Subject: Small inspection vehicle for underwater use

Hello,

We build underwater inspection gear and sell it through dealers to harbour police, dive firms and dam operators. They ask for a compact tethered inspection ROV that one person can carry to the water and fly by camera. We expect to sell 300 a year.

It must work at 152 m in fresh and salt water, sealed to IP68. Without its tether lead it should weigh no more than 4.5 kg and fit our carrying case, which has room for 360 x 250 x 240 mm. We want 0.8 m/s ahead in still water. Left alone, it should float level and close to neutral.

The pilot needs a live picture ahead that can be turned at least 70 degrees up and down, a picture astern for backing out, and its own light. Some users will add a gripper or sonar of 0.3 kg, about 0.15 kg in water, powered and controlled through the vehicle.

Our surface unit delivers 48 V DC and at most 160 W at the vehicle. The vehicle's end of the tether is our 10 mm lead with a PUR jacket: two 0.5 mm² power cores and three screened pairs for video, data and one spare. People will haul the vehicle out by the tether, so allow for a 200 N jerk.

Dealers do the repairs. Whatever wears in the drives must be replaceable with hand tools, without opening the housing of the electronics.

We are a machining and assembly shop with two fitters. We can pay for a few small injection moulds, but not for one that makes a piece longer than 150 mm. The vehicle should cost us under 3,000 euros to make, without tether and surface unit.

Please send us a proposal.

Regards,
Head of product

# The design

## What the sea and the tether ask

At 152 m the sea presses with 15.3 bar, or 1.53 MPa. On a 90 mm seal that is 1.53 × π/4 × 90² = 9.7 kN, and it pushes the end closures inward. The fasteners therefore only have to hold the vehicle together in handling, in the 200 N haul and, after a leak, against the 320 N that the relief valve leaves. The supply gives 160 W / 48 V = 3.3 A for everything.

## Where dry space and thrust go

| Choice | Taken | Alternative, and why it loses |
|---|---|---|
| Windows | Domes of 46.5 mm radius | A flat acrylic disc over the 83 mm opening needs about 18 mm for the same 10 MPa, and blocks the view up and down |
| Lamps and side thrusters | One pod per side, lamp in front, thruster behind | Separate units mean four housings and four wet cable entries, against the cost aim |
| Vertical thrust | One thruster on the hull, in a duct through the float | A 53 mm tunnel through the 90 mm hull bore leaves 18 mm beside it, so 60 mm boards no longer pass |
| Shaft sealing | Lip seals in a cartridge | Magnetic couplings do not wear, but each shaft needs two magnet rotors and a pressure cup; the cost aim decides |
| Runners | Bent sheet | A moulded skid of 296 mm breaks the mould limit |

The pod axes lie 83 mm from the centre. With 55 mm lamp retainers the width is 2 × 83 + 55 = 221 mm.

## A hull that the sea closes

The tube is 6061-T6, 96 mm outside with a 3 mm wall. Even an endless tube of this section would collapse only at 2E/(1−ν²) × (t/D)³ = 4.7 MPa. The flats under the tether block and the vertical housing leave 2 mm, where the hoop stress is 1.53 × 96 / (2 × 2) = 37 MPa. Three times that beside a hole is still under half of the alloy's yield. The bending that these one-sided cuts add, above all at the vertical housing's port, must still be worked out. Where the pods are bolted on, the bore narrows to 83 mm, and 5.5 mm of wall remain under the flats of saddles and relief valve.

The acrylic domes are 3.5 mm thick and carry 1.53 × 46.5 / (2 × 3.5) = 10 MPa. They would buckle near 0.365 × 3,000 × (3.5 / 46.5)² = 6.2 MPa of pressure. Their skirts' feet, 1.45 mm wide, bear up to 9,700 / (π × (44.5² − 43.05²)) = 24 MPa; creep there is to be tested. Two M4 tie rods join the retainers. Two rods let a retainer bow between them, so the domes seal radially. Each retainer seats on metal, its recess 0.1 mm deeper than the dome's flange, and the rods do not squeeze the acrylic.

Each pod hangs on two hollow bolts, and its wires pass through one of them. A nut inside the hull, at 4 N m, clamps with 4 / (0.2 × 0.010) = 2 kN.

## Three thrusters, one drive train

All three use the same mount, coupling, shaft, bearings and cartridge, which keeps the part count and the dealers' stock small.

| Axis | Needs | Gets |
|---|---|---|
| Pod propellers | 0.05 N m at 4,500 rpm | 45 W motor, 0.05 N m; coupling good for 0.3 N m |
| Vertical propeller | 0.03 N m at 4,200 rpm | 23 W motor, 0.03 N m |
| Camera tilt | Under 0.1 kg at 20 mm: 0.02 N m | 0.06 × 67/14 at 70% = 0.2 N m |
| Focus | Thread friction, to be measured | 0.03 N m rated |

A pod motor delivers 0.05 × 471 = 24 W. If half of that reaches the jet, a 46 mm propeller gives about 8 N; how much the lip seals take must be measured, and the blades' pitch cut to suit, since the propellers alone need the motors' full rated torque. At depth the sea adds 1.53 × π/4 × 4² = 19 N on the shaft end. Two 624 bearings take this thrust; play in the coupling keeps it off the motor. The pod propellers are of opposite hand, so their torques cancel.

The cartridge holds two lip seals rated at 20 bar, with oil between them. It pulls out once propeller, nut and washer are off, and before them the nozzle on a pod or the float on top.

## Looking up and down

The camera swings on a cradle. Its gearmotor rides along and walks round a fixed crown gear; collars stop it at 80 degrees each way. The tilt axis lies 12 mm behind the retainer's front face, so the line of sight clears the retainer's 46.7 mm edge up to atan(46.7/12) = 75 degrees, and the float's nose up to about 73.

## Staying level

The float is foam of 240 kg/m³. About 0.83 litres lift 0.83 × 0.76 × 9.81 = 6.2 N, high up. Seven steel discs sit low, on three of the four studs under the skid's deck. Each weighs 0.37 N in water, and moving one along the studs corrects the pitch. An accessory replaces the four discs on the two rear studs, which frees 1.5 N.

## Materials and processes at 300 a year

| Pieces | Material | Process | What it asks of the shape |
|---|---|---|---|
| Hull and pod tubes, rings, lamp housings, cones | 6061-T6 | Turned; all but the cones then milled | Seals and seats on one axis |
| Retainers, saddles, tether block, cradle | 6061-T6 | Milled | Flat faces, few set-ups |
| Main and lamp domes | Acrylic, PC | Injection moulded | Draft; gate in a sunk flat under the retainer |
| Nozzles, propellers | Acetal, PA6-GF30 | Injection moulded | Windows grouped for slides; blades that do not overlap |
| Float, its cap | PU foam, ASA | Poured, vacuum formed | Draft from the seam |
| Skid | ABS | Cut and bent hot | One thickness, one 38 degree bend per side |
| Shafts, hollow bolts | Stainless 316, 303 | Turned | Round sections |
| Cartridge spool, sleeve | Brass, acrylic | Turned | Short pieces from bar |
| Crown gear, focus ring | Acetal | Milled, hobbed | Teeth open to the cutter |

Motors, couplings, bearings, seals, cameras, lamps, depth sensor, relief valve, gland and sockets are bought.

## Power, light and the tether's entry

Pod motors, vertical motor and lamps take 0.95 × 2 + 0.5 + 0.85 = 3.25 A, or 156 W; cameras, their motors, rear lights and gate drivers add up to 12 × 0.4 = 4.8 W. The lamps are two 24 V, 20 W halogens in series: they need only a dimmer and thermal switches, and a dealer can replace the bulbs. LEDs would give more light per watt but need drivers and a heat path.

The lead enters a block on the hull through a gland. Behind it the cores are potted, as a second barrier should the jacket be cut. A cord bridle between two eyes on the rear retainer takes the pull.

## Assembly and service

The relief valve is screwed into the hull first. Pods and tether block are bolted on next, while both hull mouths are open. Thrusters and lamps follow, then the boards on their tray from the rear, and the camera on its ring from the front. Domes, retainers and rods close the hull. Cartridges, propellers, nozzles, skid and float go on outside.

## Check against the brief

| Target | Verdict |
|---|---|
| 360 x 250 x 240 mm | Met: 320 x 221 x 216 mm without lead, plug and hook |
| 4.5 kg | Met: 3.8 kg |
| 152 m, IP68 | To be tested under pressure, float included; plain hull wall and domes have margin by calculation, bending at the wall's flats is not yet worked out |
| 0.8 m/s | To be tested: drag is about 7 N on 0.022 m², against 16 N of static thrust, before the tether's drag |
| Level, near neutral | To be trimmed in water; salt water lifts about 3.8 × 0.025 × 9.81 = 0.9 N more than fresh, which takes two or three more discs |
| View 70 degrees up and down | Met on the lens axis; the picture's edge shows the vehicle |
| View astern, own light | Met: fixed rear camera, two lamps |
| 0.3 kg accessory | Weight met up to 1.5 N in water; a socket gives 48 V at 0.5 A, behind a 1 A fuse, and the spare pair. Trim to be tested, since a gripper that reaches forward shifts the balance |
| 48 V, 160 W | To be tested: the power board measures the total current and throttles the motors to keep it at 3.3 A, or 3.3 × 48 = 158 W. That is only 1% under the limit, so the setting must be lowered by the measuring error. Without this limit, everything on would take 1 to 2 W too much, converter losses included, and an accessory would add to that. Whether the limit acts fast enough while motors speed up is to be tested |
| 10 mm lead | Met: the gland fits it |
| 200 N haul | To be tested, above all the bridle's 2 mm cord and oblique pulls; a straight pull adds at most 11 MPa to the 85 MPa that tightening causes in each rod, and an estimated 130 MPa in the rear retainer |
| Wear parts by hand tools | Met for all shaft seals, on dry land, and for the pods' motors and bearings; missed for the vertical motor and its bearings, which come out only with the hull open. They need a sealed cup of their own in the hull, from which they lift out upward, and the hull's wall must be recalculated for it |
| Mould limit | Size met: the longest injection-moulded piece is under 100 mm; six moulds are needed, not costed, and whether you can pay for that many is to be asked |
| 3,000 euros | Not costed; served by the shared drive train, lip seals, shared pods and sheet skid. Part prices, and the hours of two fitters for 300 a year, must be worked out before release |

Weak spots still open: pods and hull share one air space, so one leak floods all. To part them, both hollow bolts of each pod must be sealed, one of them round the wires, and each pod given its own relief valve. The hull lies in the vertical thruster's wash, although the duct widens into a cross channel; the thrust that remains must be measured. There is no anode, so the vehicle must be rinsed after each dive, and must get one if a salt-water trial shows pitting.

Two dangers I do not accept. The lamps have no heat cut-out and may burn in air for a minute at most; a thermal switch at each must cut both, and a test in air must find its place and its setting, since the dome may soften before the housing is hot. Air that a leak compresses at depth could later push the domes outward with up to 9.7 kN, so a relief valve in the hull's wall opens at 0.5 bar. That leaves 0.05 × π/4 × 90² = 320 N, against the 2 × 0.6 / (0.2 × 0.004) = 1,500 N with which the two rods clamp. Whether the valve vents fast enough in a quick haul is to be tested.

Thermal switches and the vertical motor's cup are still to be drawn and tried, relief valve and current limit only to be tried; release waits for all four, and for the other sums and tests named here.

design.py (build123d, millimetres) builds the pieces and their assembly, and ends with product, the parts list, where each made piece names the folder of its shop programs. Its other words: bodies: what moves as one, the first standing still; joins: how the copies of a body hold; joints: a tree, each at 0 in the pose drawn; stops: copies that meet at the end of a range; couples: gears, screws, belts and cables; cables: drawn only; order: each copy with the way it comes from, and how far; show: about six seconds of the product at work; planet: wheels on a carrier; yearly: how many are made in a year; spec: the ratings, loads, sizes and flows of such a product; drives: what moves each axis; tools: tool points with their payload; balances: it walks, flies, swims or balances; harnesses: wires and cables with their ends, holds and runs, cut to length. Part 1 of 4:

FILE: design.py
"""Tethered inspection micro ROV: a pressure hull with two domes, two lamp and thruster pods, a vertical thruster in a float, a skid."""

import functools
from math import acos, atan, cos, degrees, pi, radians, sin, sqrt, tan

from build123d import *

# x points to port, y aft from the face of the front retainer; heights named _H are measured from the hull's axis.

AXIS_Z = 101
CORD = 1.8  # all static O-rings, ISO 3601, squeezed by 22%
GROOVE_DEEP = 1.4
GROOVE_WIDE = 2.5
SPIGOT_PLAY = 0.1
FINE = 1  # pitch of the fine threads
GATE_SUNK = 0.7  # each dome is gated in a flat this deep on its rim, so that a vestige of 0.5 clears the retainer

# Hull
HULL_L = 232  # over the retainers
HULL_D = 96
HULL_BORE = 90
TUBE_Y = 16
BAND_BORE = 83
BAND_Y = (50, 114)
HULL_FLAT = 47  # seal faces of saddles, tether block and relief valve
VALVE_AT = (-135, 60)  # angle and y of the relief valve: in the thick band, clear of hull rods and tray
VALVE_HEAD = (16, 13)  # flange and flats
VALVE_STEM_L = 5  # it ends inside the wall, so that the tray slides past
RING_D = 98
RING_Y = 8
RING_BORE = 83.6
RING_L = 21
RING_WEB = 3  # inner flange that carries camera or boards
RING_EYE = 60
RING_GROOVE_AT = 13
RING_SCREW = (33.5, 12)
CLOCK_PIN_R = 47.2
PIN_SUNK = 3  # grooved pins 2 x 6
DOME_R = 46.5
DOME_WALL = 3.5
DOME_FLANGE_D = 95.8
DOME_FLANGE_T = 5
DOME_PRY = 1.5  # a rebate all round under the flange takes a plastic lever
DOME_SKIRT_D = 90  # seals radially, however far the retainer bows between its two rods
DOME_SKIRT_L = 5
DOME_SEAT_D = DOME_SKIRT_D + 0.2
DOME_GROOVE_AT = 1.2
RETAINER_D = 102
RETAINER_T = RING_Y  # it seats on the ring, so that the rods, tightened to 0.6 N m, do not load the acrylic
RETAINER_RECESS = (DOME_FLANGE_D + 0.3, DOME_FLANGE_T + 0.1)
RETAINER_BEVEL = 0.6  # round the outer face of dome and lamp retainers
LUG_R = 54.5
LUG_ANGLE = 147
EAR_TIP_R = 5.5
TAB_W = 50
TAB_H = -60.5
TAB_SCREW_X = 7.5
TAB_SCREW_H = -53
WASHER_T = 0.8
HULL_ROD_L = 243
ROD_THREAD_L = 10
ROD_IN_NUT = 3.8

# Pods
POD_X = 83
POD_D = 52
POD_BORE = 46
POD_Y = (21, 115)
POD_FLAT = 24.8
SADDLE_Y = (48, 111)
SADDLE_W = 19
SADDLE_T = POD_X - POD_FLAT - HULL_FLAT
BOLT_Y = (60, 99)
EAR_R = 31
EAR_ANGLE = 130  # on the port pod
POD_ROD_L = 125  # tightened to 0.6 N m, like the hull rods

# Hollow bolts: they are screwed into pod or block on the bench at 3 N m, pass the hull's wall on a plain pilot, and take a washer and a nut inside
POD_BOLT = (8, 5, 20)  # thread, bore and key, length
TETHER_BOLT = (10, 6, 9)
BOLT_HOLE = 8.1
BOLT_THREAD_L = 9  # it ends inside the pod's wall, so that the O-ring lies on plain shank
BOLT_SEAT = HULL_FLAT + GROOVE_DEEP
SEAL_SEAT_OVER = 4.4  # an O-ring's recess is so much wider than the shank in it
PILOT_HOLE = 12
PILOT_D = 11.8
PILOT_IN_WASHER = 1.5
SADDLE_NUT = (16, 14, 8.5)
HULL_WASHER = (18, 18, 4)  # its back is curved to the hull's bore
HULL_NUT = (10, 16, 5)  # thread, flats, height; tightened to 4 N m, 2 kN, with a slotted socket that passes the wires

# Lamps
LAMP_RETAINER_Y = 5.5
LAMP_RETAINER_D = 55
LAMP_SEAT_Y = 12.5  # the dome's flange and the retainer meet the housing here
LAMP_RETAINER_T = LAMP_SEAT_Y - LAMP_RETAINER_Y
LAMP_DOME_R = 23.7
LAMP_DOME_NECK = 9.3
LAMP_DOME_WALL = 3
LAMP_FLANGE_D = 50.6
LAMP_FLANGE_T = 4
LAMP_RECESS = (LAMP_FLANGE_D + 0.3, LAMP_FLANGE_T + 0.2)  # the retainer seats on the housing over the thickest moulded flange
LAMP_SEAL_BORE = 41.5  # the dome's neck seals radially on a spigot, however far the retainer bows between its two rods
LAMP_SPIGOT_L = 6.5
LAMP_SPIGOT_PLAY = 0.2  # for a moulded bore
LAMP_GROOVE_AT = 2.5
LAMP_HOUSING_D = 54
LAMP_HOUSING_L = 17.5
LAMP_WELL_D = 36
LAMP_WELL_DEEP = 13
LAMP_BOSS_D = 26
LAMP_FLOOR_T = 4.5
LAMP_LEAD_HOLE = 7
SOCKET_D = 17  # G4 socket, pins 4 apart
SOCKET_T = 8
SOCKET_SCREW_R = 6
FILAMENT_AT = 13  # above the socket
SOCKET_DEEP = SOCKET_T + FILAMENT_AT  # the filament lies level with the dome's seat, at the reflector's focus
REFLECTOR_FOCUS = 5
REFLECTOR_D = (11, 34)  # neck and mouth
REFLECTOR_THREAD = 22
REFLECTOR_THREAD_L = 5.5
REFLECTOR_FOOT_BORE = 18

# Drive train of all three thrusters; _S is measured along the shaft from the motor's face
MOTOR_D = 26
POD_MOTOR_L = 57
VERTICAL_MOTOR_L = 42
MOTOR_SCREW_R = 10
MOTOR_TAG_R = 4
MOTOR_SHAFT_S = 11.5
MOUNT_T = 4
MOUNT_SEAT_D = 28.6  # leaves room for a tubular peg key over the motor
MOUNT_NOTCH = (3, 12.8)  # width, and radius to the middle of its round end
MOUNT_BORE = 11
MOUNT_THREAD = 15
MOUNT_FLOOR_S = 6.5
MOUNT_THREAD_S = (7.5, 13)
COUPLING_D = 10  # Oldham coupling: its disc slides on two crossed tongues, and takes up the offset between motor and shaft
COUPLING_S = (6.8, 17)
COUPLING_HUB_L = 3.2
COUPLING_TONGUE = (3, 1.5)  # width and height
COUPLING_PLAY = 0.1  # on each side of the disc, so that no thrust reaches the motor
SET_SCREW = (2, 3)
SET_SCREW_S = (COUPLING_S[0] + COUPLING_HUB_L / 2, COUPLING_S[1] - COUPLING_HUB_L / 2)
SHAFT_D = 4
SHAFT_S = (12.5, 65)
SHAFT_FLAT = 1.5
SHAFT_FLAT_L = 2.5
SHAFT_THREAD_S = 53.6
BEARING_D = 13  # two 624 ball bearings in one bore carry the shaft
BEARING_W = 5
BEARING_S = (COUPLING_S[1], 30)  # over both
BEARING_SPACER = (MOUNT_BORE, BEARING_D - SPIGOT_PLAY, BEARING_S[1] - BEARING_S[0] - 2 * BEARING_W)  # between their outer rings
SHAFT_SPACER = (SHAFT_D + 0.1, 6, BEARING_SPACER[2])  # between their inner rings
CLIP_GROOVE = (3.2, 0.7)  # DIN 6799
SEAT_D = 14
SEAT_S = (34, 41.5)
CARTRIDGE_L = 18
SPOOL_HEAD_L = 7
SPOOL_D = 11
SPOOL_WAIST = (7, 9, 14)  # diameter, from, to
SLEEVE_D = 15.5  # wider than the seat, so that the cartridge cannot go in backward
LIP_SEAL = (8, 3)
THRUST_WASHER_T = 1.5
NUT_GAP = 1
NUT_S = SEAT_S[0] + CARTRIDGE_L + THRUST_WASHER_T + NUT_GAP
PROP_S = NUT_S + 3.2
HUB_D = 10
HUB_L = 12
INSERT_SEAT = 4.92  # for a thin-walled knurled M4 insert of 5 outside, set hot
BLADES = 3
POD_PITCH = 42
VERTICAL_PITCH = 28
POD_BLADE = ((3.5, 2, 1.8), (9, 5.5, 1.7), (14, 8.5, 1.5), (19, 8, 1.3), (22.4, 4.5, 1.1))  # radius, half width, thickness
VERTICAL_BLADE = ((3.5, 2.4, 1.8), (10, 6.5, 1.7), (15, 8.5, 1.5), (20, 8, 1.3), (24.4, 4.5, 1.1))

# Tail of a pod
MOTOR_Y = 131
CONE_Y = 107
CONE_BORE = 40
CONE_TIP_D = 18
CONE_TIP_L = 5
CLAMP_Y = (118, 126)
CLAMP_D = 53
NOZZLE_THREAD = 48
NOZZLE_THREAD_L = 7
NOZZLE_BORE = (46.9, 48.4)  # at the thread and at the mouth: half a degree of draft
NOZZLE_L = 80
WINDOW_AT = (9, 50)
WINDOW_W = 10.2
SIDE_WINDOW = (12.7, 8.8)  # the outer two of a group of three, seen along the middle one: offset and width
WINDOW_R = 3.5
WINDOW_GROUPS = (0, 180)  # the inboard group mirrors the outboard one
WINDOW_SINGLES = (90, 270)

# Top of the hull
VERTICAL_Y = 92
VERTICAL_H = 43.5
VERTICAL_SEAT_S = 5  # the housing's flange lies on the hull here
VERTICAL_THREAD = 32
VERTICAL_PORT = 32.2
VERTICAL_SPIGOT_L = 11
VERTICAL_NUT = (38, 38, 9)
VERTICAL_FLANGE_D = 41
VERTICAL_AF = 34
VERTICAL_HEX_S = (9, 15)
VERTICAL_SEAL_ID = 33.5
BLOCK_Y = (126, 198)
BLOCK_W = 24
BLOCK_DECK_H = 72  # its low front part carries float post and depth sensor, out of the thruster's wash
BLOCK_STEP_Y = 158
BLOCK_TOP_H = 97
POT_Y = (163, 190)  # the pocket in which the lead's cores are potted; O-rings at lid, gland and socket keep the sea out of it
POT_W = 15
POT_FLOOR_H = 57.5
POT_JACKET_L = 12  # so much of the lead's jacket stands in the resin
DAM_H = (40.5, 45.5)  # a plug of putty in the rear bolt, which holds the resin while it cures
LID_T = 2.5
LID_SEAL_LAND = 1
LID_SCREW = (9.5, 3)  # from the middle, and from the lid's ends
LID_TAP_DEEP = 7
TETHER_BOLT_Y = (147.5, POT_Y[0] + POT_W / 2)  # the sensor's leads pass the front one, the tether's cores the rear one
SENSOR_THREAD = 8
TETHER_H = 66
TETHER_D = 10
GLAND_THREAD = 16
GLAND_PITCH = 1.5
ACCESSORY_H = 87
ACCESSORY_THREAD = 12
ACCESSORY_D = 15.5
ACCESSORY_L = 16
ACCESSORY_NECK = (10, 8)  # it carries the solder cups into the resin
STEM_L = BLOCK_Y[1] - POT_Y[1]  # of gland and accessory socket
STEM_TAP_DEEP = STEM_L + POT_W / 2 + 2
BLOCK_PORTS = ((TETHER_H, GLAND_THREAD, GLAND_PITCH), (ACCESSORY_H, ACCESSORY_THREAD, FINE))
POST_Y = 133
POST_D = 10
POST_TOP_H = 106
PLUG_D = 22
PLUG_L = 55
PLUG_X = 10
PLUG_Y = 228
LEAD_ARCH = ([10, 335, 24], [9, 358, 68], [7, 352, 106], [5, 328, 140], [3, 292, 160], [1, 252, 167])
RELIEF_CORD_D = 2  # a bridle takes the tether's pull off the plug and leads it in on the thrust line
RELIEF_EYE_H = (LUG_R, -56.5)
RELIEF_EYE = (4.25, 2.5, 6)  # radius to the wire's middle, wire, and the middle's height over the shoulder
BRIDLE = ((((-16, 292, 118), (-0.3, 0.5, -0.8)), ((-44, 318, 30), (-0.2, 0, -1))), (((-12, 310, 6), (0, 1, -0.2)), ((-35, 356, 1), (-1, 0, 0))))  # how its legs lie: places and directions
HOOK_AT = (-52, 280)
HOOK_WIRE = 4  # DIN 5299 C, 40 x 4
HOOK_ENDS = (5, 8, 23)  # radii to the wire's middle, and their distance

# Float: a boat shape of three tangent arcs
FLOAT_NOSE_Y = -5
FLOAT_NOSE_R = 20
FLOAT_STERN_R = 39
FLOAT_BEAM_Y = 124
FLOAT_HALF_W = 47
FLOAT_FOOT_H = 39.5
FLOAT_SEAM_H = 100
FLOAT_TOP_H = 115
FLOAT_EDGE_R = 7
CAP_T = 1.5
CAP_PROUD = 0.5
CHANNEL_Y = (69, 117)
CHANNEL_H = 54.5
CHANNEL_R = 3
NOSE_GROOVE = (7, 53)  # width and height; it clears the clocking pin
DUCT_D = 53
DUCT_LIP_R = 4
DUCT_WAIST_H = 76
DUCT_FLARE = (80, 46)  # the duct widens into the channel, so that the hull does not throttle it
RECESS_D = 17

# Skid: along y from its middle, and down the slope from the bend's corner
SKID_MID_Y = 98
SKID_T = 6
SKID_TOP_H = -49.5
SKID_UNDER_H = SKID_TOP_H - SKID_T
SKID_CORNER_X = 29.5
SKID_ANGLE = 38
SKID_BEND_R = 6
SKID_SETBACK = (SKID_BEND_R + SKID_T) * tan(radians(SKID_ANGLE / 2))
SKID_SLOPE_L = (AXIS_Z + SKID_TOP_H - SKID_T * cos(radians(SKID_ANGLE))) / sin(radians(SKID_ANGLE))
SKID_TIP = (149, 38)
SKID_SHOULDER = 104
SKID_HEEL = 80
SKID_WINDOW = (68, 73, 65)  # half length at the top and at the rail, and depth
SKID_EYE = (114, 40, 34)
SKID_INSERT = (138, 38)
SKID_INSERT_HOLE = 4.5  # the insert, 5 outside, cuts its own thread in it
SKID_TIE_HOLE = (-82, 40)
SKID_EDGE_R = 2
SKID_SCREW_X = 14
CLEAT_W = 40
CLEAT_POST = 8
CLEAT_L = 23
CLEAT_SCREW_AT = 15.5
WEIGHT_D = 34  # 43 g each, 0.37 N in water; they fit the skid's tips too
WEIGHT_T = 6
WEIGHT_HOLE = 4.5
BALLAST = ((78, 0), (113, 3), (148, 1), (183, 3))  # studs under the deck, and the weights on each that trim it level, 0.2 N light in fresh water
BALLAST_STUD_L = 35
BALLAST_STUD_FLANGE = (5.5, 1)  # weld stud ISO 13918 PT
BALLAST_HOLE = (4.5, 8)  # countersunk for the flange
BALLAST_STRIP = (12, 1)  # width and thickness; it lies on the deck and carries the studs, so that each nut, at 0.5 N m, clamps its weights round the deck
CROSS_ROD_D = 2
CROSS_ROD_Y = -2
CROSS_ROD_H = -65.4
CROSS_ROD_X = 35.5  # its ends turn up into blind holes
CROSS_ROD_END_H = -57.3
CROSS_TIE_X = -14
CROSS_SLEEVE = (3.5, 12)  # diameter and length, at the rod's port end
CROSS_SLEEVE_X = 19

# Camera; _R is measured forward from the tilt axis
TILT_Y = 12
TILT_RANGE = 80
MODULE = 0.7
PRESSURE_ANGLE = 25
PINION_TEETH = 14
PINION_BACKLASH = 0.08
CROWN_TEETH = 67  # on the full circle
CROWN_GAPS = 43
CROWN_FLANK = 30  # at this angle its base pitch is the pinion's
FOCUS_TEETH = 38
TILT_MOTOR_X = 22.5
FOCUS_MOTOR_X = -(MODULE * (PINION_TEETH + FOCUS_TEETH) / 2 + 0.1)
CHEEK_X = 31
CHEEK_T = 5
CHEEK_BACK = RING_Y + RING_L - RING_WEB - TILT_Y
CHEEK_HALF_W = 16
CHEEK_DISC = (43, 2)  # backs the crown gear's rim against the pinion
CROWN_D = 51.5
CROWN_TOOTH_BORE = 46.5
CROWN_BORE = 40
CROWN_WEB_T = 2.3
CROWN_T = 4
CROWN_ROOT = CHEEK_X - TILT_MOTOR_X - MODULE * PINION_TEETH / 2 - 1.25  # leaves 0.2 of play over the whole face
CROWN_BAR = (-13.5, -7)
CROWN_RELIEF_D = 16  # in the bar, round the swing of the cradle's leg
CROWN_SCREW = (-9.9, 7.3)
TILT_STOP = (8, 3)  # collars on the starboard cheek, which the cradle's leg meets
PIVOT_SEAT = 2.97
BUSH = (4.5, 5, 7.5, 0.75)  # seat, length, flange and its thickness
CRADLE_HALF_W = CHEEK_X - BUSH[3] - 0.1
CRADLE_LEG_T = 2.5
CRADLE_LEG_W = 14
CRADLE_HALF_H = 17
CRADLE_R = (16, 18)
CRADLE_TAIL = 5
CRADLE_TIP = 2.5
CAMERA_SCREW = (10, 13)
GEARMOTOR_SCREW = 4.5
GEARMOTOR_THREAD_L = 1.5  # N20 gearbox: a screw that enters further meets its gears
PINION_R = (22, 27, 30)
GEARMOTOR_TIP_L = 5  # thread beyond the pinion, for a lock nut
FOCUS_RING_D = 24
FOCUS_RING_L = 16
HOOD_STEPS = (4, 0.8, 0.5)  # count, width, depth
FOCUS_SCREW_AT = 10
FOCUS_PIN_R = 10.5  # a pin in the ring meets one in the cradle
FOCUS_PIN_ANGLE = 90 - 180 / FOCUS_TEETH
FOCUS_RANGE = 169
LENS_D = 14
LENS_THREAD = (12, 0.5)  # M12 x 0.5 board lens

# Boards
PCB_T = 1.6
TRAY_H = -24
TRAY_T = 2
TRAY_W = 64.4
TRAY_Y = (62, HULL_L - RING_Y - RING_L)
TRAY_EAR = (38.5, -17, -7)
CLINCH_HOLE = 4.2  # self-clinching nut M2.5
TRAY_WINDOWS = ((24, 151, 9, 30), (0, 187, 40, 12))  # under the through-hole plugs
SPACER_T = 2
STANDOFF_L = 12
BOARD_W = 60
BOARD_HOLE_X = 25
POWER_Y = (42, 196)
POWER_HOLE_Y = (68, 126, 176)
POWER_H = TRAY_H + SPACER_T
PROCESSOR_Y = (121, 181)
PROCESSOR_H = POWER_H + PCB_T + STANDOFF_L
GAP_PAD = (40, 44, 96)  # width, length, y of its middle
GAP_PAD_T = 2.5  # squeezed by a fifth
INTERFACE_X = (-23.5, 27.5)
INTERFACE_W = 15
INTERFACE_T = 1
INTERFACE_R = -9.2
INTERFACE_SCREW_X = 10
LOOP_CLIP = (3, 5, 0.4, 4.6)  # P-clips of the camera loop: bore, width, strip, and the bore's distance from the screw
REAR_BOARD = (74, 32)
REAR_BOARD_Y = TRAY_Y[1] + RING_WEB + STANDOFF_L
REAR_CAMERA_SCREW = 8
TETHER_NETS = ["VIDEO_N", "VIDEO_P", "+48V_IN", "AUX_A", "GND", "AUX_B", "DATA_A", "DATA_B"]  # the plugs' nets, from pin 1 on
INLET_NETS = ["VIDEO_N", "VIDEO_P", "+48V_IN", "AUX_48V", "GND", "GND", "DATA_A", "DATA_B"]
CAMERA_NETS = ["FOCUS_A", "FOCUS_B", "+12V", "GND", "FRONT_VIDEO", "GND", "TILT_B", "TILT_A"]
REAR_NETS = ["+12V", "GND", "REAR_VIDEO", "REAR_LIGHT"]
SENSOR_NETS = ["+5V", "DEPTH", "GND"]
POD_NETS = (["PORT_A", "PORT_B", "LAMP_48V", "LAMP_MID"], ["STBD_A", "STBD_B", "LAMP_LOW", "LAMP_MID"])
VERTICAL_NETS = ["VERT_A", "VERT_B"]

UP = (Align.CENTER, Align.CENTER, Align.MIN)
DOWN = (Align.CENTER, Align.CENTER, Align.MAX)
SIDES = (1, -1)


def polar(radius, angle):
    return radius * cos(radians(angle)), radius * sin(radians(angle))


def half_section(*corners):
    """The half section of a turned piece, from corners (diameter, z) or (diameter, z, chamfer)."""
    plain = [Vector(c[0] / 2, c[1]) for c in corners]
    points = []
    for k, (corner, here) in enumerate(zip(corners, plain)):
        beside = (plain[k - 1], plain[(k + 1) % len(plain)])
        points += [here + (other - here).normalized() * corner[2] for other in beside] if len(corner) == 3 else [here]
    with BuildSketch(Plane.XZ) as section:
        with BuildLine():
            Polyline(*points, close=True)
        make_face()
    return section.sketch


def groove_root(bore):
    return bore - 2 * GROOVE_DEEP


def spigot_groove(bore, z, play=SPIGOT_PLAY):
    """The corners of an O-ring groove in a spigot, from z upward."""
    land, root = bore - play, groove_root(bore)
    return (land, z), (root, z), (root, z + GROOVE_WIDE), (land, z + GROOVE_WIDE)


def face_groove(ring_bore):
    """A face seal's groove; its inner wall backs the ring against the sea."""
    with BuildSketch() as groove:
        Circle(ring_bore / 2 + GROOVE_WIDE)
        Circle(ring_bore / 2, mode=Mode.SUBTRACT)
    return groove.sketch


def eared_outline(diameter, reach, angle):
    """A disc with two opposite ears on tangent flanks."""
    spread = degrees(acos((diameter / 2 - EAR_TIP_R) / reach))
    with BuildSketch() as outline:
        with BuildLine():
            for a in (angle, angle + 180):
                ear = [Vector(polar(reach, a)) + Vector(polar(EAR_TIP_R, a + turn)) for turn in (-spread, 0, spread)]
                Line(polar(diameter / 2, a - spread), ear[0])
                ThreePointArc(*ear)
                Line(ear[2], polar(diameter / 2, a + spread))
                ThreePointArc(*[polar(diameter / 2, a + turn) for turn in (spread, 90, 180 - spread)])
        make_face()
    return outline.sketch


def gear_outline(teeth, backlash=0.0):
    """Involute teeth, the first on +x."""
    pitch, alpha = MODULE * teeth / 2, radians(PRESSURE_ANGLE)
    base, root, tip = pitch * cos(alpha), pitch - 1.25 * MODULE, pitch + MODULE

    def half_tooth(radius):
        roll = acos(min(base / radius, 1))
        return degrees(pi / 2 / teeth - backlash / 2 / pitch + tan(alpha) - alpha - tan(roll) + roll)

    with BuildSketch() as outline:
        with BuildLine():
            for k in range(teeth):
                middle = 360 * k / teeth
                rising, falling = ([polar(r, middle + way * half_tooth(r)) for r in (root, pitch, tip)] for way in (-1, 1))
                ThreePointArc(*rising)
                Line(rising[2], falling[2])
                ThreePointArc(*falling)
                Line(falling[0], polar(root, middle + 360 / teeth - half_tooth(root)))
        make_face()
    return outline.sketch


# ---------------------------------------------------------------- hull


def valve_plane():
    """The relief valve's seat, from the hull's axis; z points outward."""
    x, h = polar(HULL_FLAT, VALVE_AT[0])
    return Plane((x, VALVE_AT[1], h), x_dir=(0, 1, 0), z_dir=(x, 0, h))


def make_hull_tube():
    """Lies along y as in the vehicle."""
    front, rear = TUBE_Y, HULL_L - TUBE_Y
    ramp = (HULL_BORE - BAND_BORE) / 2
    wall = half_section((HULL_D, front, 0.3), (HULL_D, rear, 0.3), (HULL_BORE + 1, rear), (HULL_BORE, rear - 1.5), (HULL_BORE, BAND_Y[1] + ramp), (BAND_BORE, BAND_Y[1]),
                        (BAND_BORE, BAND_Y[0]), (HULL_BORE, BAND_Y[0] - ramp), (HULL_BORE, front + 1.5), (HULL_BORE + 1, front))
    with BuildPart() as tube:
        revolve(wall.rotate(Axis.X, -90), Axis.Y)
        for side in SIDES:
            with Locations(Plane((side * HULL_FLAT, 0, 0), x_dir=(0, 1, 0), z_dir=(side, 0, 0))):
                with Locations((sum(SADDLE_Y) / 2, 0)):
                    Box(SADDLE_Y[1] - SADDLE_Y[0] + 0.4, 30, 5, align=UP, mode=Mode.SUBTRACT)
                with Locations(*[(y, 0) for y in BOLT_Y]):
                    Cylinder(PILOT_HOLE / 2, 20, mode=Mode.SUBTRACT)
        with Locations((0, sum(BLOCK_Y) / 2, HULL_FLAT)):
            Box(30, BLOCK_Y[1] - BLOCK_Y[0] + 0.4, 5, align=UP, mode=Mode.SUBTRACT)
        with Locations(*[(0, y, HULL_FLAT) for y in TETHER_BOLT_Y]):
            Cylinder(PILOT_HOLE / 2, 20, mode=Mode.SUBTRACT)
        with Locations((0, VERTICAL_Y, VERTICAL_H)):
            Cylinder(VERTICAL_FLANGE_D / 2 + 0.5, 6, align=UP, mode=Mode.SUBTRACT)
            Cylinder(VERTICAL_PORT / 2, 20, mode=Mode.SUBTRACT)
        with Locations(valve_plane()):
            Cylinder(VALVE_HEAD[0] / 2 + 1, 5, align=UP, mode=Mode.SUBTRACT)
            Cylinder(SENSOR_THREAD / 2, 20, mode=Mode.SUBTRACT)
        with BuildSketch(Plane.XY.offset(CLOCK_PIN_R - 1.1)):  # notches for the rings' clocking pins
            with Locations((0, front), (0, rear)):
                SlotOverall(7, 2.5, rotation=90)
        extrude(amount=3, mode=Mode.SUBTRACT)
    return tube.part


def make_hull_ring():
    """z runs from the dome's flange into the hull."""
    flange, web, root = TUBE_Y - RING_Y, RING_L - RING_WEB, DOME_SKIRT_D + 2 * GROOVE_DEEP
    dome_seat = ((RING_BORE, DOME_SKIRT_L, 0.3), (DOME_SEAT_D, DOME_SKIRT_L), (DOME_SEAT_D, DOME_GROOVE_AT + GROOVE_WIDE), (root, DOME_GROOVE_AT + GROOVE_WIDE),
                 (root, DOME_GROOVE_AT), (DOME_SEAT_D, DOME_GROOVE_AT), (DOME_SEAT_D, 0, 0.3))
    with BuildPart() as ring:
        revolve(half_section(*dome_seat, (RING_D, 0, 0.2), (RING_D, flange, 0.3), (HULL_BORE - SPIGOT_PLAY, flange), *spigot_groove(HULL_BORE, RING_GROOVE_AT),
                             (HULL_BORE - SPIGOT_PLAY, RING_L, 0.8), (RING_EYE, RING_L, 0.8), (RING_EYE, web, 0.8), (RING_BORE, web)), Axis.Z)
        with Locations((0, 0, web)), GridLocations(2 * RING_SCREW[0], 2 * RING_SCREW[1], 2, 2):
            Cylinder(2.7 / 2, RING_WEB, align=UP, mode=Mode.SUBTRACT)
        with Locations((0, CLOCK_PIN_R, flange)):
            Cylinder(1, PIN_SUNK, align=DOWN, mode=Mode.SUBTRACT)
    return ring.part


def gate_flat(flange_d, parting):
    """The plane of the flat on a dome's rim, drafted from the parting line; z points outward."""
    return Location((flange_d / 2 - GATE_SUNK, 0, parting), (0, 88.5, 0))


def make_main_dome():
    """The skirt carries the sea's load on in line with the wall, to the step in the ring."""
    inner, skirt, rim = DOME_R - DOME_WALL, DOME_SKIRT_D / 2, DOME_FLANGE_D / 2
    with BuildPart() as dome:
        with BuildSketch(Plane.XZ):
            Circle(DOME_R)
            Rectangle(RING_D, RING_D, align=Align.MIN, mode=Mode.INTERSECT)
            Polygon((0, 0), (rim - DOME_PRY, 0), (rim - DOME_PRY, DOME_PRY), (rim, DOME_PRY), (rim - 0.1, DOME_FLANGE_T), (0, DOME_FLANGE_T), align=None)
            Circle(inner, mode=Mode.SUBTRACT)
            Polygon((inner, 0), (inner + 0.05, -DOME_SKIRT_L), (skirt - 0.5, -DOME_SKIRT_L), (skirt - 0.04, 1.2 - DOME_SKIRT_L), (skirt, 0), align=None)
        revolve(axis=Axis.Z)
        with Locations(gate_flat(DOME_FLANGE_D, DOME_PRY)):
            Box(3 * DOME_FLANGE_T, DOME_R, 2 * GATE_SUNK, align=UP, mode=Mode.SUBTRACT)
    return dome.part


def retainer_outline(lug_angle, eyes=()):
    with BuildSketch() as outline:
        add(eared_outline(RETAINER_D, LUG_R, lug_angle))
        before = [Vector(v) for v in outline.vertices()]
        Polygon((-TAB_W / 2, TAB_H), (TAB_W / 2, TAB_H), (TAB_W / 2 - 5, TAB_H + 20), (5 - TAB_W / 2, TAB_H + 20), align=None)
        if eyes:
            with Locations(Pos(0, max(eyes)) * Rotation(0, 0, -90)):  # an ear for the upper eye bolt
                Circle(EAR_TIP_R)
        fillet([v for v in outline.vertices() if v.Y > TAB_H + 1 and all((Vector(v) - b).length > 0.01 for b in before)], 6)
        fillet(outline.vertices().group_by(Axis.Y)[0], 1.5)
    return outline.sketch


def dome_retainer(lug_angle, eyes=()):
    """z runs outward from the face that lies on the hull ring; eyes: the heights of the bridle's eye bolts."""
    with BuildPart() as retainer:
        extrude(retainer_outline(lug_angle, eyes), RETAINER_T)
        chamfer(retainer.edges().group_by(Axis.Z)[-1], RETAINER_BEVEL)
        Cylinder(DOME_R + 0.2, RETAINER_T, align=UP, mode=Mode.SUBTRACT)
        Cylinder(RETAINER_RECESS[0] / 2, RETAINER_RECESS[1], align=UP, mode=Mode.SUBTRACT)
        with Locations(polar(LUG_R, lug_angle), polar(-LUG_R, lug_angle), *[(side * TAB_SCREW_X, TAB_SCREW_H) for side in SIDES]):
            Hole(4.3 / 2)
        for h in eyes:
            with Locations((0, h)):
                Hole(2)
    return retainer.part


def make_front_retainer():
    return dome_retainer(LUG_ANGLE)


def make_rear_retainer():
    return dome_retainer(180 - LUG_ANGLE, RELIEF_EYE_H)


def tie_rod(length):
    with BuildPart() as rod:
        Cylinder(2, length, align=UP)
        chamfer(rod.edges().filter_by(GeomType.CIRCLE), 0.4)
    return rod.part


def make_hull_rod():
    return tie_rod(HULL_ROD_L)


def make_pod_rod():
    return tie_rod(POD_ROD_L)


# ---------------------------------------------------------------- pods and lamps


def make_pod_tube():
    """Lies along y as in the vehicle, its flat on top."""
    front, rear = POD_Y
    wall = half_section((POD_D, front, 0.3), (POD_D, rear, 0.3), (POD_BORE + 1, rear), (POD_BORE, rear - 1.5), (POD_BORE, front + 1.5), (POD_BORE + 1, front))
    with BuildPart() as tube:
        revolve(wall.rotate(Axis.X, -90), Axis.Y)
        with Locations((0, sum(SADDLE_Y) / 2, POD_FLAT)):
            Box(30, SADDLE_Y[1] - SADDLE_Y[0] + 0.4, 5, align=UP, mode=Mode.SUBTRACT)
        with Locations(*[(0, y, POD_FLAT) for y in BOLT_Y]):
            Cylinder(BOLT_HOLE / 2, 10, mode=Mode.SUBTRACT)
    return tube.part


def make_pod_saddle():
    with BuildPart() as saddle:
        with BuildSketch():
            RectangleRounded(SADDLE_Y[1] - SADDLE_Y[0], SADDLE_W, 3)
        extrude(amount=SADDLE_T)
        with GridLocations(BOLT_Y[1] - BOLT_Y[0], 0, 2, 1):
            Hole(BOLT_HOLE / 2)
            for z, shank in ((0, PILOT_D), (SADDLE_T, POD_BOLT[0])):
                with Locations((0, 0, z)):
                    Cylinder((shank + SEAL_SEAT_OVER) / 2, 2 * GROOVE_DEEP, mode=Mode.SUBTRACT)
    return saddle.part


def pilot_heights(hull_bore):
    """From a hollow bolt's shoulder to the end of its pilot, and to the end of the nut's thread."""
    wall = BOLT_SEAT - hull_bore / 2
    return wall + PILOT_IN_WASHER, wall + HULL_WASHER[2] + HULL_NUT[2] + 1.5 * FINE


def hollow_bolt(d, bore, length, hull_bore):
    """Bored for wires, with a hexagon socket; the shank points to -z."""
    (pilot, end), stud = pilot_heights(hull_bore), HULL_NUT[0]
    neck = ((d, -1.5), (d - 1.4, -1.5), (d - 1.4, 0)) if length <= BOLT_THREAD_L else ((d, 0),)
    return socket_screw(half_section((bore, -length, 0.4), (d, -length, 0.6), *neck, (PILOT_D, 0), (PILOT_D, pilot, 0.6), (stud - 1.4, pilot), (stud - 1.4, pilot + 1.5),
                                     (stud, pilot + 1.5), (stud, end, 0.6), (bore, end, 0.6)), bore, end, bore)


def make_pod_bolt():
    return hollow_bolt(*POD_BOLT, BAND_BORE)


def make_tether_bolt():
    return hollow_bolt(*TETHER_BOLT, HULL_BORE)


def saddle_pad(bore, hole, width, length, thickness, middle=0.0):
    """A pad that lies in a tube and cannot turn there: flat on z = 0, its back curved about y."""
    with BuildPart() as pad:
        with Locations((0, middle)):
            Box(width, length, thickness, align=UP)
        with Locations((0, middle, thickness - bore / 2)):
            Cylinder(bore / 2, length, rotation=(90, 0, 0), mode=Mode.INTERSECT)
        Hole(hole / 2)
    return pad.part


def make_saddle_nut():
    return saddle_pad(POD_BORE, POD_BOLT[0], *SADDLE_NUT)


def make_housing_nut():
    return saddle_pad(BAND_BORE, VERTICAL_THREAD, *VERTICAL_NUT)


def make_pod_washer():
    return saddle_pad(BAND_BORE, PILOT_HOLE, *HULL_WASHER)


def make_tether_washer():
    return saddle_pad(HULL_BORE, PILOT_HOLE, *HULL_WASHER)


def make_lamp_housing():
    """z runs aft from the dome's seat."""
    flange, back, spigot = POD_Y[0] - LAMP_SEAT_Y, SOCKET_DEEP + LAMP_FLOOR_T, LAMP_SEAL_BORE - LAMP_SPIGOT_PLAY
    core, thread_end = REFLECTOR_THREAD - FINE, SOCKET_DEEP - 1.5
    with BuildPart() as housing:
        revolve(half_section((LAMP_WELL_D, -LAMP_SPIGOT_L, 0.3), (spigot, -LAMP_SPIGOT_L, 0.5), *spigot_groove(LAMP_SEAL_BORE, -LAMP_GROOVE_AT - GROOVE_WIDE, LAMP_SPIGOT_PLAY), (spigot, 0),
                             (LAMP_HOUSING_D, 0, 0.3), (LAMP_HOUSING_D, flange, 0.6), (POD_BORE - SPIGOT_PLAY, flange), *spigot_groove(POD_BORE, flange + 3.5), (POD_BORE - SPIGOT_PLAY, LAMP_HOUSING_L, 0.8),
                             (LAMP_BOSS_D, LAMP_HOUSING_L), (LAMP_BOSS_D, back, 2), (LAMP_LEAD_HOLE, back), (LAMP_LEAD_HOLE, SOCKET_DEEP), (core, SOCKET_DEEP), (core, thread_end),
                             (REFLECTOR_THREAD, thread_end), (REFLECTOR_THREAD, LAMP_WELL_DEEP), (LAMP_WELL_D, LAMP_WELL_DEEP)), Axis.Z)
        with GridLocations(2 * SOCKET_SCREW_R, 0, 2, 1):
            Hole(1)
    return housing.part


def mirror_height(diameter):
    """The reflector's parabola, forward from its focus."""
    return diameter ** 2 / (16 * REFLECTOR_FOCUS) - REFLECTOR_FOCUS


def reflector_back():
    """The corners of its half section, from the mouth round the foot to the neck."""
    (neck, mouth), seat, foot = REFLECTOR_D, -LAMP_WELL_DEEP, -LAMP_WELL_DEEP - REFLECTOR_THREAD_L
    rim, stem, relief = mirror_height(mouth), REFLECTOR_THREAD + 2, REFLECTOR_THREAD - 1.4
    return [(mouth, rim), (mouth + 2, rim), (mouth + 2, rim - 1), (stem, -0.5), (stem, seat), (relief, seat), (relief, seat - 1.5), (REFLECTOR_THREAD, seat - 1.5),
            (REFLECTOR_THREAD, foot + 0.7), (relief, foot), (REFLECTOR_FOOT_BORE, foot), (REFLECTOR_FOOT_BORE, -REFLECTOR_FOCUS), (neck, -REFLECTOR_FOCUS), (neck, mirror_height(neck))]


def make_reflector():
    """A paraboloid on a threaded foot that stands over the socket; z runs forward from the filament."""
    neck, mouth = REFLECTOR_D
    with BuildPart() as reflector:
        with BuildSketch(Plane.XZ):
            with BuildLine():
                back = Polyline(*[(d / 2, z) for d, z in reflector_back()])
                Bezier(back @ 1, ((neck + mouth) / 4, mirror_height(sqrt(neck * mouth))), back @ 0)
            make_face()
        revolve(axis=Axis.Z)
    return reflector.part


def make_lamp_dome():
    """A half sphere on a drafted neck, polished inside, whose mouth leads the O-ring in; z runs forward from its seat."""
    inner = LAMP_DOME_R - LAMP_DOME_WALL
    with BuildPart() as dome:
        with BuildSketch(Plane.XZ):
            with BuildLine():
                outside = CenterArc((0, LAMP_DOME_NECK), LAMP_DOME_R, 0, 90)
                inside = CenterArc((0, LAMP_DOME_NECK), inner, 0, 90)
                Line(outside @ 1, inside @ 1)
                Polyline(inside @ 0, (inner + 0.1, 1.3), (inner + 0.55, 0), (LAMP_FLANGE_D / 2, 0), (LAMP_FLANGE_D / 2 - 0.1, LAMP_FLANGE_T), (LAMP_DOME_R + 0.1, LAMP_FLANGE_T), outside @ 0)
            make_face()
        revolve(axis=Axis.Z)
        with Locations(gate_flat(LAMP_FLANGE_D, 0)):
            Box(3 * LAMP_FLANGE_T, LAMP_DOME_R, 2 * GATE_SUNK, align=UP, mode=Mode.SUBTRACT)
    return dome.part


def make_lamp_retainer():
    """z runs forward from the face that lies on the housing."""
    with BuildPart() as retainer:
        extrude(eared_outline(LAMP_RETAINER_D, EAR_R, 0), LAMP_RETAINER_T)
        chamfer(retainer.edges().group_by(Axis.Z)[-1], RETAINER_BEVEL)
        Hole(LAMP_DOME_R + 0.3)
        Cylinder(LAMP_RECESS[0] / 2, LAMP_RECESS[1], align=UP, mode=Mode.SUBTRACT)
        with PolarLocations(EAR_R, 2):
            Hole(4.3 / 2)
    return retainer.part


def make_clamp_ring():
    with BuildPart() as ring:
        extrude(eared_outline(CLAMP_D, EAR_R, 0), CLAMP_Y[1] - CLAMP_Y[0])
        Hole(NOZZLE_THREAD / 2 + 0.15)
        with PolarLocations(EAR_R, 2):
            Hole(2)
    return ring.part


# ---------------------------------------------------------------- thrusters


def train_bore():
    """The bore of cone and housing from the tip inward: cartridge seat, bearing seat, mount thread, mount seat."""
    wall, thread_end = SEAT_S[0] - 2, MOUNT_THREAD_S[1] + 1.5
    return ((SEAT_D + 1, SEAT_S[1]), (SEAT_D, SEAT_S[1] - 1.2), (SEAT_D, SEAT_S[0]), (SHAFT_D + 1, SEAT_S[0]), (SHAFT_D + 1, wall), (MOUNT_BORE, wall), (MOUNT_BORE, BEARING_S[1]),
            (BEARING_D, BEARING_S[1]), (BEARING_D, BEARING_S[0] - 0.5), (MOUNT_THREAD - FINE, BEARING_S[0] - 1), (MOUNT_THREAD - FINE, thread_end), (MOUNT_THREAD, thread_end),
            (MOUNT_THREAD, MOUNT_FLOOR_S), (MOUNT_SEAT_D, MOUNT_FLOOR_S))


def make_tail_cone():
    """z runs aft from the motor's face."""
    front, flange, seat, nozzle = (y - MOTOR_Y for y in (CONE_Y, POD_Y[1], *CLAMP_Y))
    relief, end = NOZZLE_THREAD - 1.6, nozzle + NOZZLE_THREAD_L
    with BuildPart() as cone:
        revolve(half_section((CONE_BORE, front, 0.5), (POD_BORE - SPIGOT_PLAY, front, 0.8), *spigot_groove(POD_BORE, front + 2.5), (POD_BORE - SPIGOT_PLAY, flange), (POD_D, flange, 0.3),
                             (POD_D, seat, 0.3), (NOZZLE_THREAD, seat), (NOZZLE_THREAD, nozzle - 1), (relief, nozzle - 1), (relief, nozzle + 1.5), (NOZZLE_THREAD, nozzle + 1.5),
                             (NOZZLE_THREAD, end - 1), (NOZZLE_THREAD - 2, end), (CONE_TIP_D, SEAT_S[1] - CONE_TIP_L), (CONE_TIP_D, SEAT_S[1], 0.3),
                             *train_bore(), (MOUNT_SEAT_D, -1, 0.5), (CONE_BORE, -1)), Axis.Z)
    return cone.part


def make_vertical_housing():
    """z runs up from the motor's face."""
    seat, foot, relief = VERTICAL_SEAT_S, VERTICAL_SEAT_S - VERTICAL_SPIGOT_L, VERTICAL_THREAD - 1.4
    with BuildPart() as housing:
        revolve(half_section((MOUNT_SEAT_D, foot, 0.4), (VERTICAL_THREAD, foot, 0.7), (VERTICAL_THREAD, seat - 1.5), (relief, seat - 1.5),
                             (relief, seat), (VERTICAL_FLANGE_D, seat, 0.3), (VERTICAL_FLANGE_D, VERTICAL_HEX_S[1]),
                             (CONE_TIP_D + 6, VERTICAL_HEX_S[1]), (CONE_TIP_D + 2, VERTICAL_HEX_S[1] + 3), (CONE_TIP_D + 2, SEAT_S[0]), (CONE_TIP_D, SEAT_S[1]), *train_bore()), Axis.Z)
        extrude(along(seat) * face_groove(VERTICAL_SEAL_ID), GROOVE_DEEP, mode=Mode.SUBTRACT)
        with BuildSketch(Plane.XY.offset(VERTICAL_HEX_S[0])):
            Circle(VERTICAL_FLANGE_D)
            RegularPolygon(VERTICAL_AF / 2, 6, major_radius=False, mode=Mode.SUBTRACT)
        extrude(amount=VERTICAL_HEX_S[1], mode=Mode.SUBTRACT)
    return housing.part


def make_nozzle():
    """z runs aft from the clamp ring. Each group of windows is drawn by one slide of the mould."""
    (throat, mouth), thread_end, long = NOZZLE_BORE, NOZZLE_THREAD_L + FINE, WINDOW_AT[1] - WINDOW_AT[0]
    with BuildPart() as nozzle:
        revolve(half_section((throat, 0), (POD_D, 0, 0.3), (POD_D, NOZZLE_L - 4), (POD_D - 1.4, NOZZLE_L), (mouth, NOZZLE_L, 0.3)), Axis.Z)
        Cylinder(NOZZLE_THREAD / 2, thread_end, align=UP, mode=Mode.SUBTRACT)
        for angle in WINDOW_GROUPS + WINDOW_SINGLES:
            with BuildSketch(Plane((0, 0, sum(WINDOW_AT) / 2), x_dir=(0, 0, 1), z_dir=(*polar(1, angle), 0)).offset(throat / 3)):
                RectangleRounded(long, WINDOW_W, WINDOW_R)
                if angle in WINDOW_GROUPS:
                    with GridLocations(0, 2 * SIDE_WINDOW[0], 1, 2):
                        RectangleRounded(long, SIDE_WINDOW[1], WINDOW_R)
            extrude(amount=POD_D / 4, taper=-1, mode=Mode.SUBTRACT)
    return nozzle.part


def make_motor_mount():
    """Its nose clamps the bearings' outer rings. A peg key in the two notches tightens it to 4 N m."""
    relief, nose = MOUNT_THREAD - 1.6, BEARING_D - 0.2
    with BuildPart() as mount:
        revolve(half_section((MOUNT_BORE, 0, 0.3), (MOUNT_SEAT_D - SPIGOT_PLAY, 0, 0.3), (MOUNT_SEAT_D - SPIGOT_PLAY, MOUNT_T, 0.5), (relief, MOUNT_T), (relief, MOUNT_THREAD_S[0]),
                             (MOUNT_THREAD, MOUNT_THREAD_S[0]), (MOUNT_THREAD, MOUNT_THREAD_S[1] - 1), (nose, MOUNT_THREAD_S[1]), (nose, BEARING_S[0]), (MOUNT_BORE, BEARING_S[0])), Axis.Z)
        with PolarLocations(MOTOR_SCREW_R, 3, 60):
            Hole(2.2 / 2)
        with BuildSketch(), PolarLocations(MOUNT_NOTCH[1] + MOUNT_NOTCH[0] / 2, 2, 90):
            SlotCenterToCenter(MOUNT_NOTCH[0], MOUNT_NOTCH[0])
        extrude(amount=MOUNT_T, mode=Mode.SUBTRACT)
    return mount.part


def make_bearing_spacer():
    return make_ring(*BEARING_SPACER)


def make_shaft_spacer():
    return make_ring(*SHAFT_SPACER)


def make_propeller_shaft():
    (root, width), clip = CLIP_GROOVE, BEARING_S[1]
    with BuildPart() as shaft:
        revolve(half_section((0, SHAFT_S[0]), (SHAFT_D, SHAFT_S[0], 0.4), (SHAFT_D, clip), (root, clip), (root, clip + width), (SHAFT_D, clip + width), (SHAFT_D, SHAFT_S[1], 0.5), (0, SHAFT_S[1])), Axis.Z)
        with Locations((0, SHAFT_FLAT + 1, SET_SCREW_S[1])):
            Box(SHAFT_D, 2, SHAFT_FLAT_L, mode=Mode.SUBTRACT)
    return shaft.part


def make_cartridge_spool():
    """A lip seal sits in each end. The waist holds the oil: it is filled from the bore through one pinhole, and vents through the other."""
    (seal_d, seal_l), (waist, low, high), bore, land = LIP_SEAL, SPOOL_WAIST, SHAFT_D + 0.4, SPOOL_D - 0.05
    with BuildPart() as spool:
        revolve(half_section((seal_d, 0, 0.3), (SEAT_D - SPIGOT_PLAY, 0, 0.5), *spigot_groove(SEAT_D, 2), (SEAT_D - SPIGOT_PLAY, SPOOL_HEAD_L), (land, SPOOL_HEAD_L), (land, low),
                             (waist, low), (waist, high), (land, high), (land, CARTRIDGE_L, 0.3), (seal_d, CARTRIDGE_L, 0.3), (seal_d, CARTRIDGE_L - seal_l),
                             (bore, CARTRIDGE_L - seal_l), (bore, seal_l), (seal_d, seal_l)), Axis.Z)
        with Locations((0, 0, (low + high) / 2)):
            Cylinder(0.5, SPOOL_D, rotation=(90, 0, 0), mode=Mode.SUBTRACT)
    return spool.part


def make_cartridge_sleeve():
    length = CARTRIDGE_L - SPOOL_HEAD_L
    with BuildPart() as sleeve:
        revolve(half_section((SPOOL_D, 0, 0.3), (SEAT_D - 0.2, 0), (SEAT_D - 0.2, 1), (SLEEVE_D, 1), (SLEEVE_D, length, 0.2), (SPOOL_D, length)), Axis.Z)
    return sleeve.part


def blade_stations(rows, pitch):
    """For each section of a blade: radius, half width, rise of its edge, and its height at the edge and in the middle."""
    stations = []
    for radius, half, thick in rows:
        slope = pitch / (2 * pi * radius)
        stations.append((radius, half, half * slope, 0.7 / cos(atan(slope)), thick / cos(atan(slope))))
    return stations


def propeller(rows, pitch):
    """Right-handed for a positive pitch; z = 0 jams against the nut."""
    middle = HUB_L / 2
    with BuildPart() as blade:
        for radius, half, rise, edge, thick in blade_stations(rows, pitch):
            with BuildSketch(Plane.YZ.offset(radius)):
                with BuildLine():
                    back, face = (ThreePointArc((-half, middle - rise + way * edge / 2), (0, middle + way * thick / 2), (half, middle + rise + way * edge / 2)) for way in SIDES)
                    add([back, face])
                    Line(back @ 1, face @ 1)
                    Line(face @ 0, back @ 0)
                make_face()
        loft()
    with BuildPart() as screw:
        Cone(HUB_D / 2, HUB_D / 2 - 0.25, HUB_L + 3, align=UP)
        fillet(screw.edges().sort_by(Axis.Z)[-1], 3)
        with PolarLocations(0, BLADES):
            add(blade.part)
        revolve(half_section((0, 0), (INSERT_SEAT, 0), (INSERT_SEAT, 8), (4.4, 8), (4.2, HUB_L), (0, HUB_L)), Axis.Z, mode=Mode.SUBTRACT)  # seat of the M4 insert
    return screw.part


def make_port_propeller():
    return propeller(POD_BLADE, POD_PITCH)


def make_starboard_propeller():
    return propeller(POD_BLADE, -POD_PITCH)


def make_vertical_propeller():
    return propeller(VERTICAL_BLADE, VERTICAL_PITCH)


# ---------------------------------------------------------------- tether entry and float


def pot_outline(grow=0.0):
    with BuildSketch() as outline, Locations((0, sum(POT_Y) / 2)):
        SlotOverall(POT_Y[1] - POT_Y[0] + 2 * grow, POT_W + 2 * grow, rotation=90)
    return outline.sketch


def pot_room():
    """The pocket, with the tapped holes of gland and socket."""
    with BuildPart() as room:
        extrude(along(POT_FLOOR_H) * pot_outline(), BLOCK_TOP_H - POT_FLOOR_H)
        for h, d, _ in BLOCK_PORTS:
            with Locations(Plane((0, BLOCK_Y[1], h), z_dir=(0, -1, 0))):
                Cylinder(d / 2, STEM_TAP_DEEP, align=UP)
    return room.part


def lid_outline():
    with BuildSketch() as outline, Locations((0, (BLOCK_STEP_Y + BLOCK_Y[1]) / 2)):
        RectangleRounded(BLOCK_W, BLOCK_Y[1] - BLOCK_STEP_Y, 2)
    return outline.sketch

def lid_screw_places():
    return [(side * LID_SCREW[0], y) for y in (BLOCK_STEP_Y + LID_SCREW[1], BLOCK_Y[1] - LID_SCREW[1]) for side in SIDES]


def make_tether_block():
    """Sizes as in the vehicle, from the hull's axis. The pocket is open above, so that the cores are laid in by sight before they are potted."""
    with BuildPart() as block:
        with BuildSketch(Plane.XY.offset(HULL_FLAT)), Locations((0, sum(BLOCK_Y) / 2)):
            RectangleRounded(BLOCK_W, BLOCK_Y[1] - BLOCK_Y[0], 2)
        extrude(amount=BLOCK_TOP_H - HULL_FLAT)
        with Locations((0, BLOCK_Y[0], BLOCK_DECK_H)):
            Box(BLOCK_W, 2 * (BLOCK_STEP_Y - BLOCK_Y[0]), BLOCK_TOP_H, align=UP, mode=Mode.SUBTRACT)
        add(pot_room(), mode=Mode.SUBTRACT)
        extrude(along(BLOCK_TOP_H) * (pot_outline(LID_SEAL_LAND + GROOVE_WIDE) - pot_outline(LID_SEAL_LAND)), -GROOVE_DEEP, mode=Mode.SUBTRACT)
        with Locations(*[(x, y, BLOCK_TOP_H) for x, y in lid_screw_places()]):
            Cylinder(2.5 / 2, LID_TAP_DEEP, align=DOWN, mode=Mode.SUBTRACT)
            Cylinder(2.05 / 2, LID_TAP_DEEP + 2, align=DOWN, mode=Mode.SUBTRACT)
        with Locations(*[(0, y, HULL_FLAT) for y in TETHER_BOLT_Y]):
            Cylinder(TETHER_BOLT[0] / 2, TETHER_BOLT[2] + 3.5, align=UP, mode=Mode.SUBTRACT)
            Cylinder((TETHER_BOLT[0] - FINE) / 2, TETHER_BOLT[2] + 5, align=UP, mode=Mode.SUBTRACT)
            Cylinder((PILOT_D + SEAL_SEAT_OVER) / 2, GROOVE_DEEP, align=UP, mode=Mode.SUBTRACT)
        with Locations((0, TETHER_BOLT_Y[0], BLOCK_DECK_H)):
            Hole(SENSOR_THREAD / 2)
        with Locations((0, POST_Y, BLOCK_DECK_H)):
            Cylinder(3, 10, align=DOWN, mode=Mode.SUBTRACT)
            Cylinder(2.5, 13, align=DOWN, mode=Mode.SUBTRACT)
    return block.part


def make_block_lid():
    with BuildPart() as lid:
        extrude(lid_outline(), LID_T)
        with Locations(*lid_screw_places()):
            Hole(2.7 / 2)
    return lid.part


def make_potting():
    """The second barrier, against water in a cut lead. Pocket, jacket and socket are roughened and primed; each core is bared for 5 mm in the resin and soldered solid."""
    with BuildPart() as resin:
        add(pot_room())
        with Locations((0, sum(POT_Y) / 2, POT_FLOOR_H)):
            Box(BLOCK_W, POT_Y[1] - POT_Y[0], BLOCK_TOP_H - POT_FLOOR_H - 1, align=UP, mode=Mode.INTERSECT)
        with Locations(Plane((0, POT_Y[1], ACCESSORY_H), z_dir=(0, -1, 0))):
            Cylinder(ACCESSORY_NECK[0] / 2, ACCESSORY_NECK[1], align=UP, mode=Mode.SUBTRACT)
        with Locations((0, TETHER_BOLT_Y[1], POT_FLOOR_H)):
            Cylinder(TETHER_BOLT[1] / 2, POT_FLOOR_H - DAM_H[1], align=DOWN)
    return resin.part


def make_potting_dam():
    with BuildPart() as dam:
        Cylinder(TETHER_BOLT[1] / 2, DAM_H[1] - DAM_H[0], align=UP)
    return dam.part


def make_float_post():
    """M6 below, tapped M5 above, with two spanner flats."""
    top = POST_TOP_H - BLOCK_DECK_H
    with BuildPart() as post:
        revolve(half_section((0, -8), (6, -8, 0.7), (6, -2), (4.4, -2), (4.4, 0), (POST_D, 0, 0.3), (POST_D, top, 0.8), (5, top), (5, top - 11), (4.2, top - 11), (4.2, top - 14), (0, top - 14)), Axis.Z)
        with Locations(*[(side * 5, 0, 8) for side in SIDES]):
            Box(2, POST_D, 6, mode=Mode.SUBTRACT)
    return post.part


def float_plan(grow=0.0):
    """The float seen from above, grown by so much all round."""
    nose_y = FLOAT_NOSE_Y + FLOAT_NOSE_R
    flank_r = ((FLOAT_BEAM_Y - nose_y) ** 2 / (FLOAT_HALF_W - FLOAT_NOSE_R) + FLOAT_HALF_W + FLOAT_NOSE_R) / 2
    stern_y = FLOAT_BEAM_Y + sqrt((flank_r - FLOAT_STERN_R) ** 2 - (flank_r - FLOAT_HALF_W) ** 2)
    centre = Vector(FLOAT_HALF_W - flank_r, FLOAT_BEAM_Y)
    bow, quarter = (centre + (Vector(0, y) - centre).normalized() * (flank_r + grow) for y in (nose_y, stern_y))
    with BuildSketch() as plan:
        with BuildLine():
            ThreePointArc((-bow.X, bow.Y), (0, FLOAT_NOSE_Y - grow), bow)
            ThreePointArc(quarter, (0, stern_y + FLOAT_STERN_R + grow), (-quarter.X, quarter.Y))
            for side in SIDES:
                ThreePointArc((side * bow.X, bow.Y), (side * (FLOAT_HALF_W + grow), FLOAT_BEAM_Y), (side * quarter.X, quarter.Y))
        make_face()
    return plan.sketch


@functools.cache
def float_crown(inset):
    """The float above its seam, so far inside the cap's outer face."""
    with BuildPart() as crown:
        with BuildSketch(Plane.XY.offset(FLOAT_SEAM_H)):
            add(float_plan(CAP_PROUD - inset))
        extrude(amount=FLOAT_TOP_H - FLOAT_SEAM_H - inset, taper=3)
        fillet(crown.edges().group_by(Axis.Z)[-1], FLOAT_EDGE_R - inset)
    return crown.part


def duct_radius(h):
    return DUCT_D / 2 + (abs(h - DUCT_WAIST_H) + DUCT_WAIST_H - FLOAT_SEAM_H) * tan(radians(1))
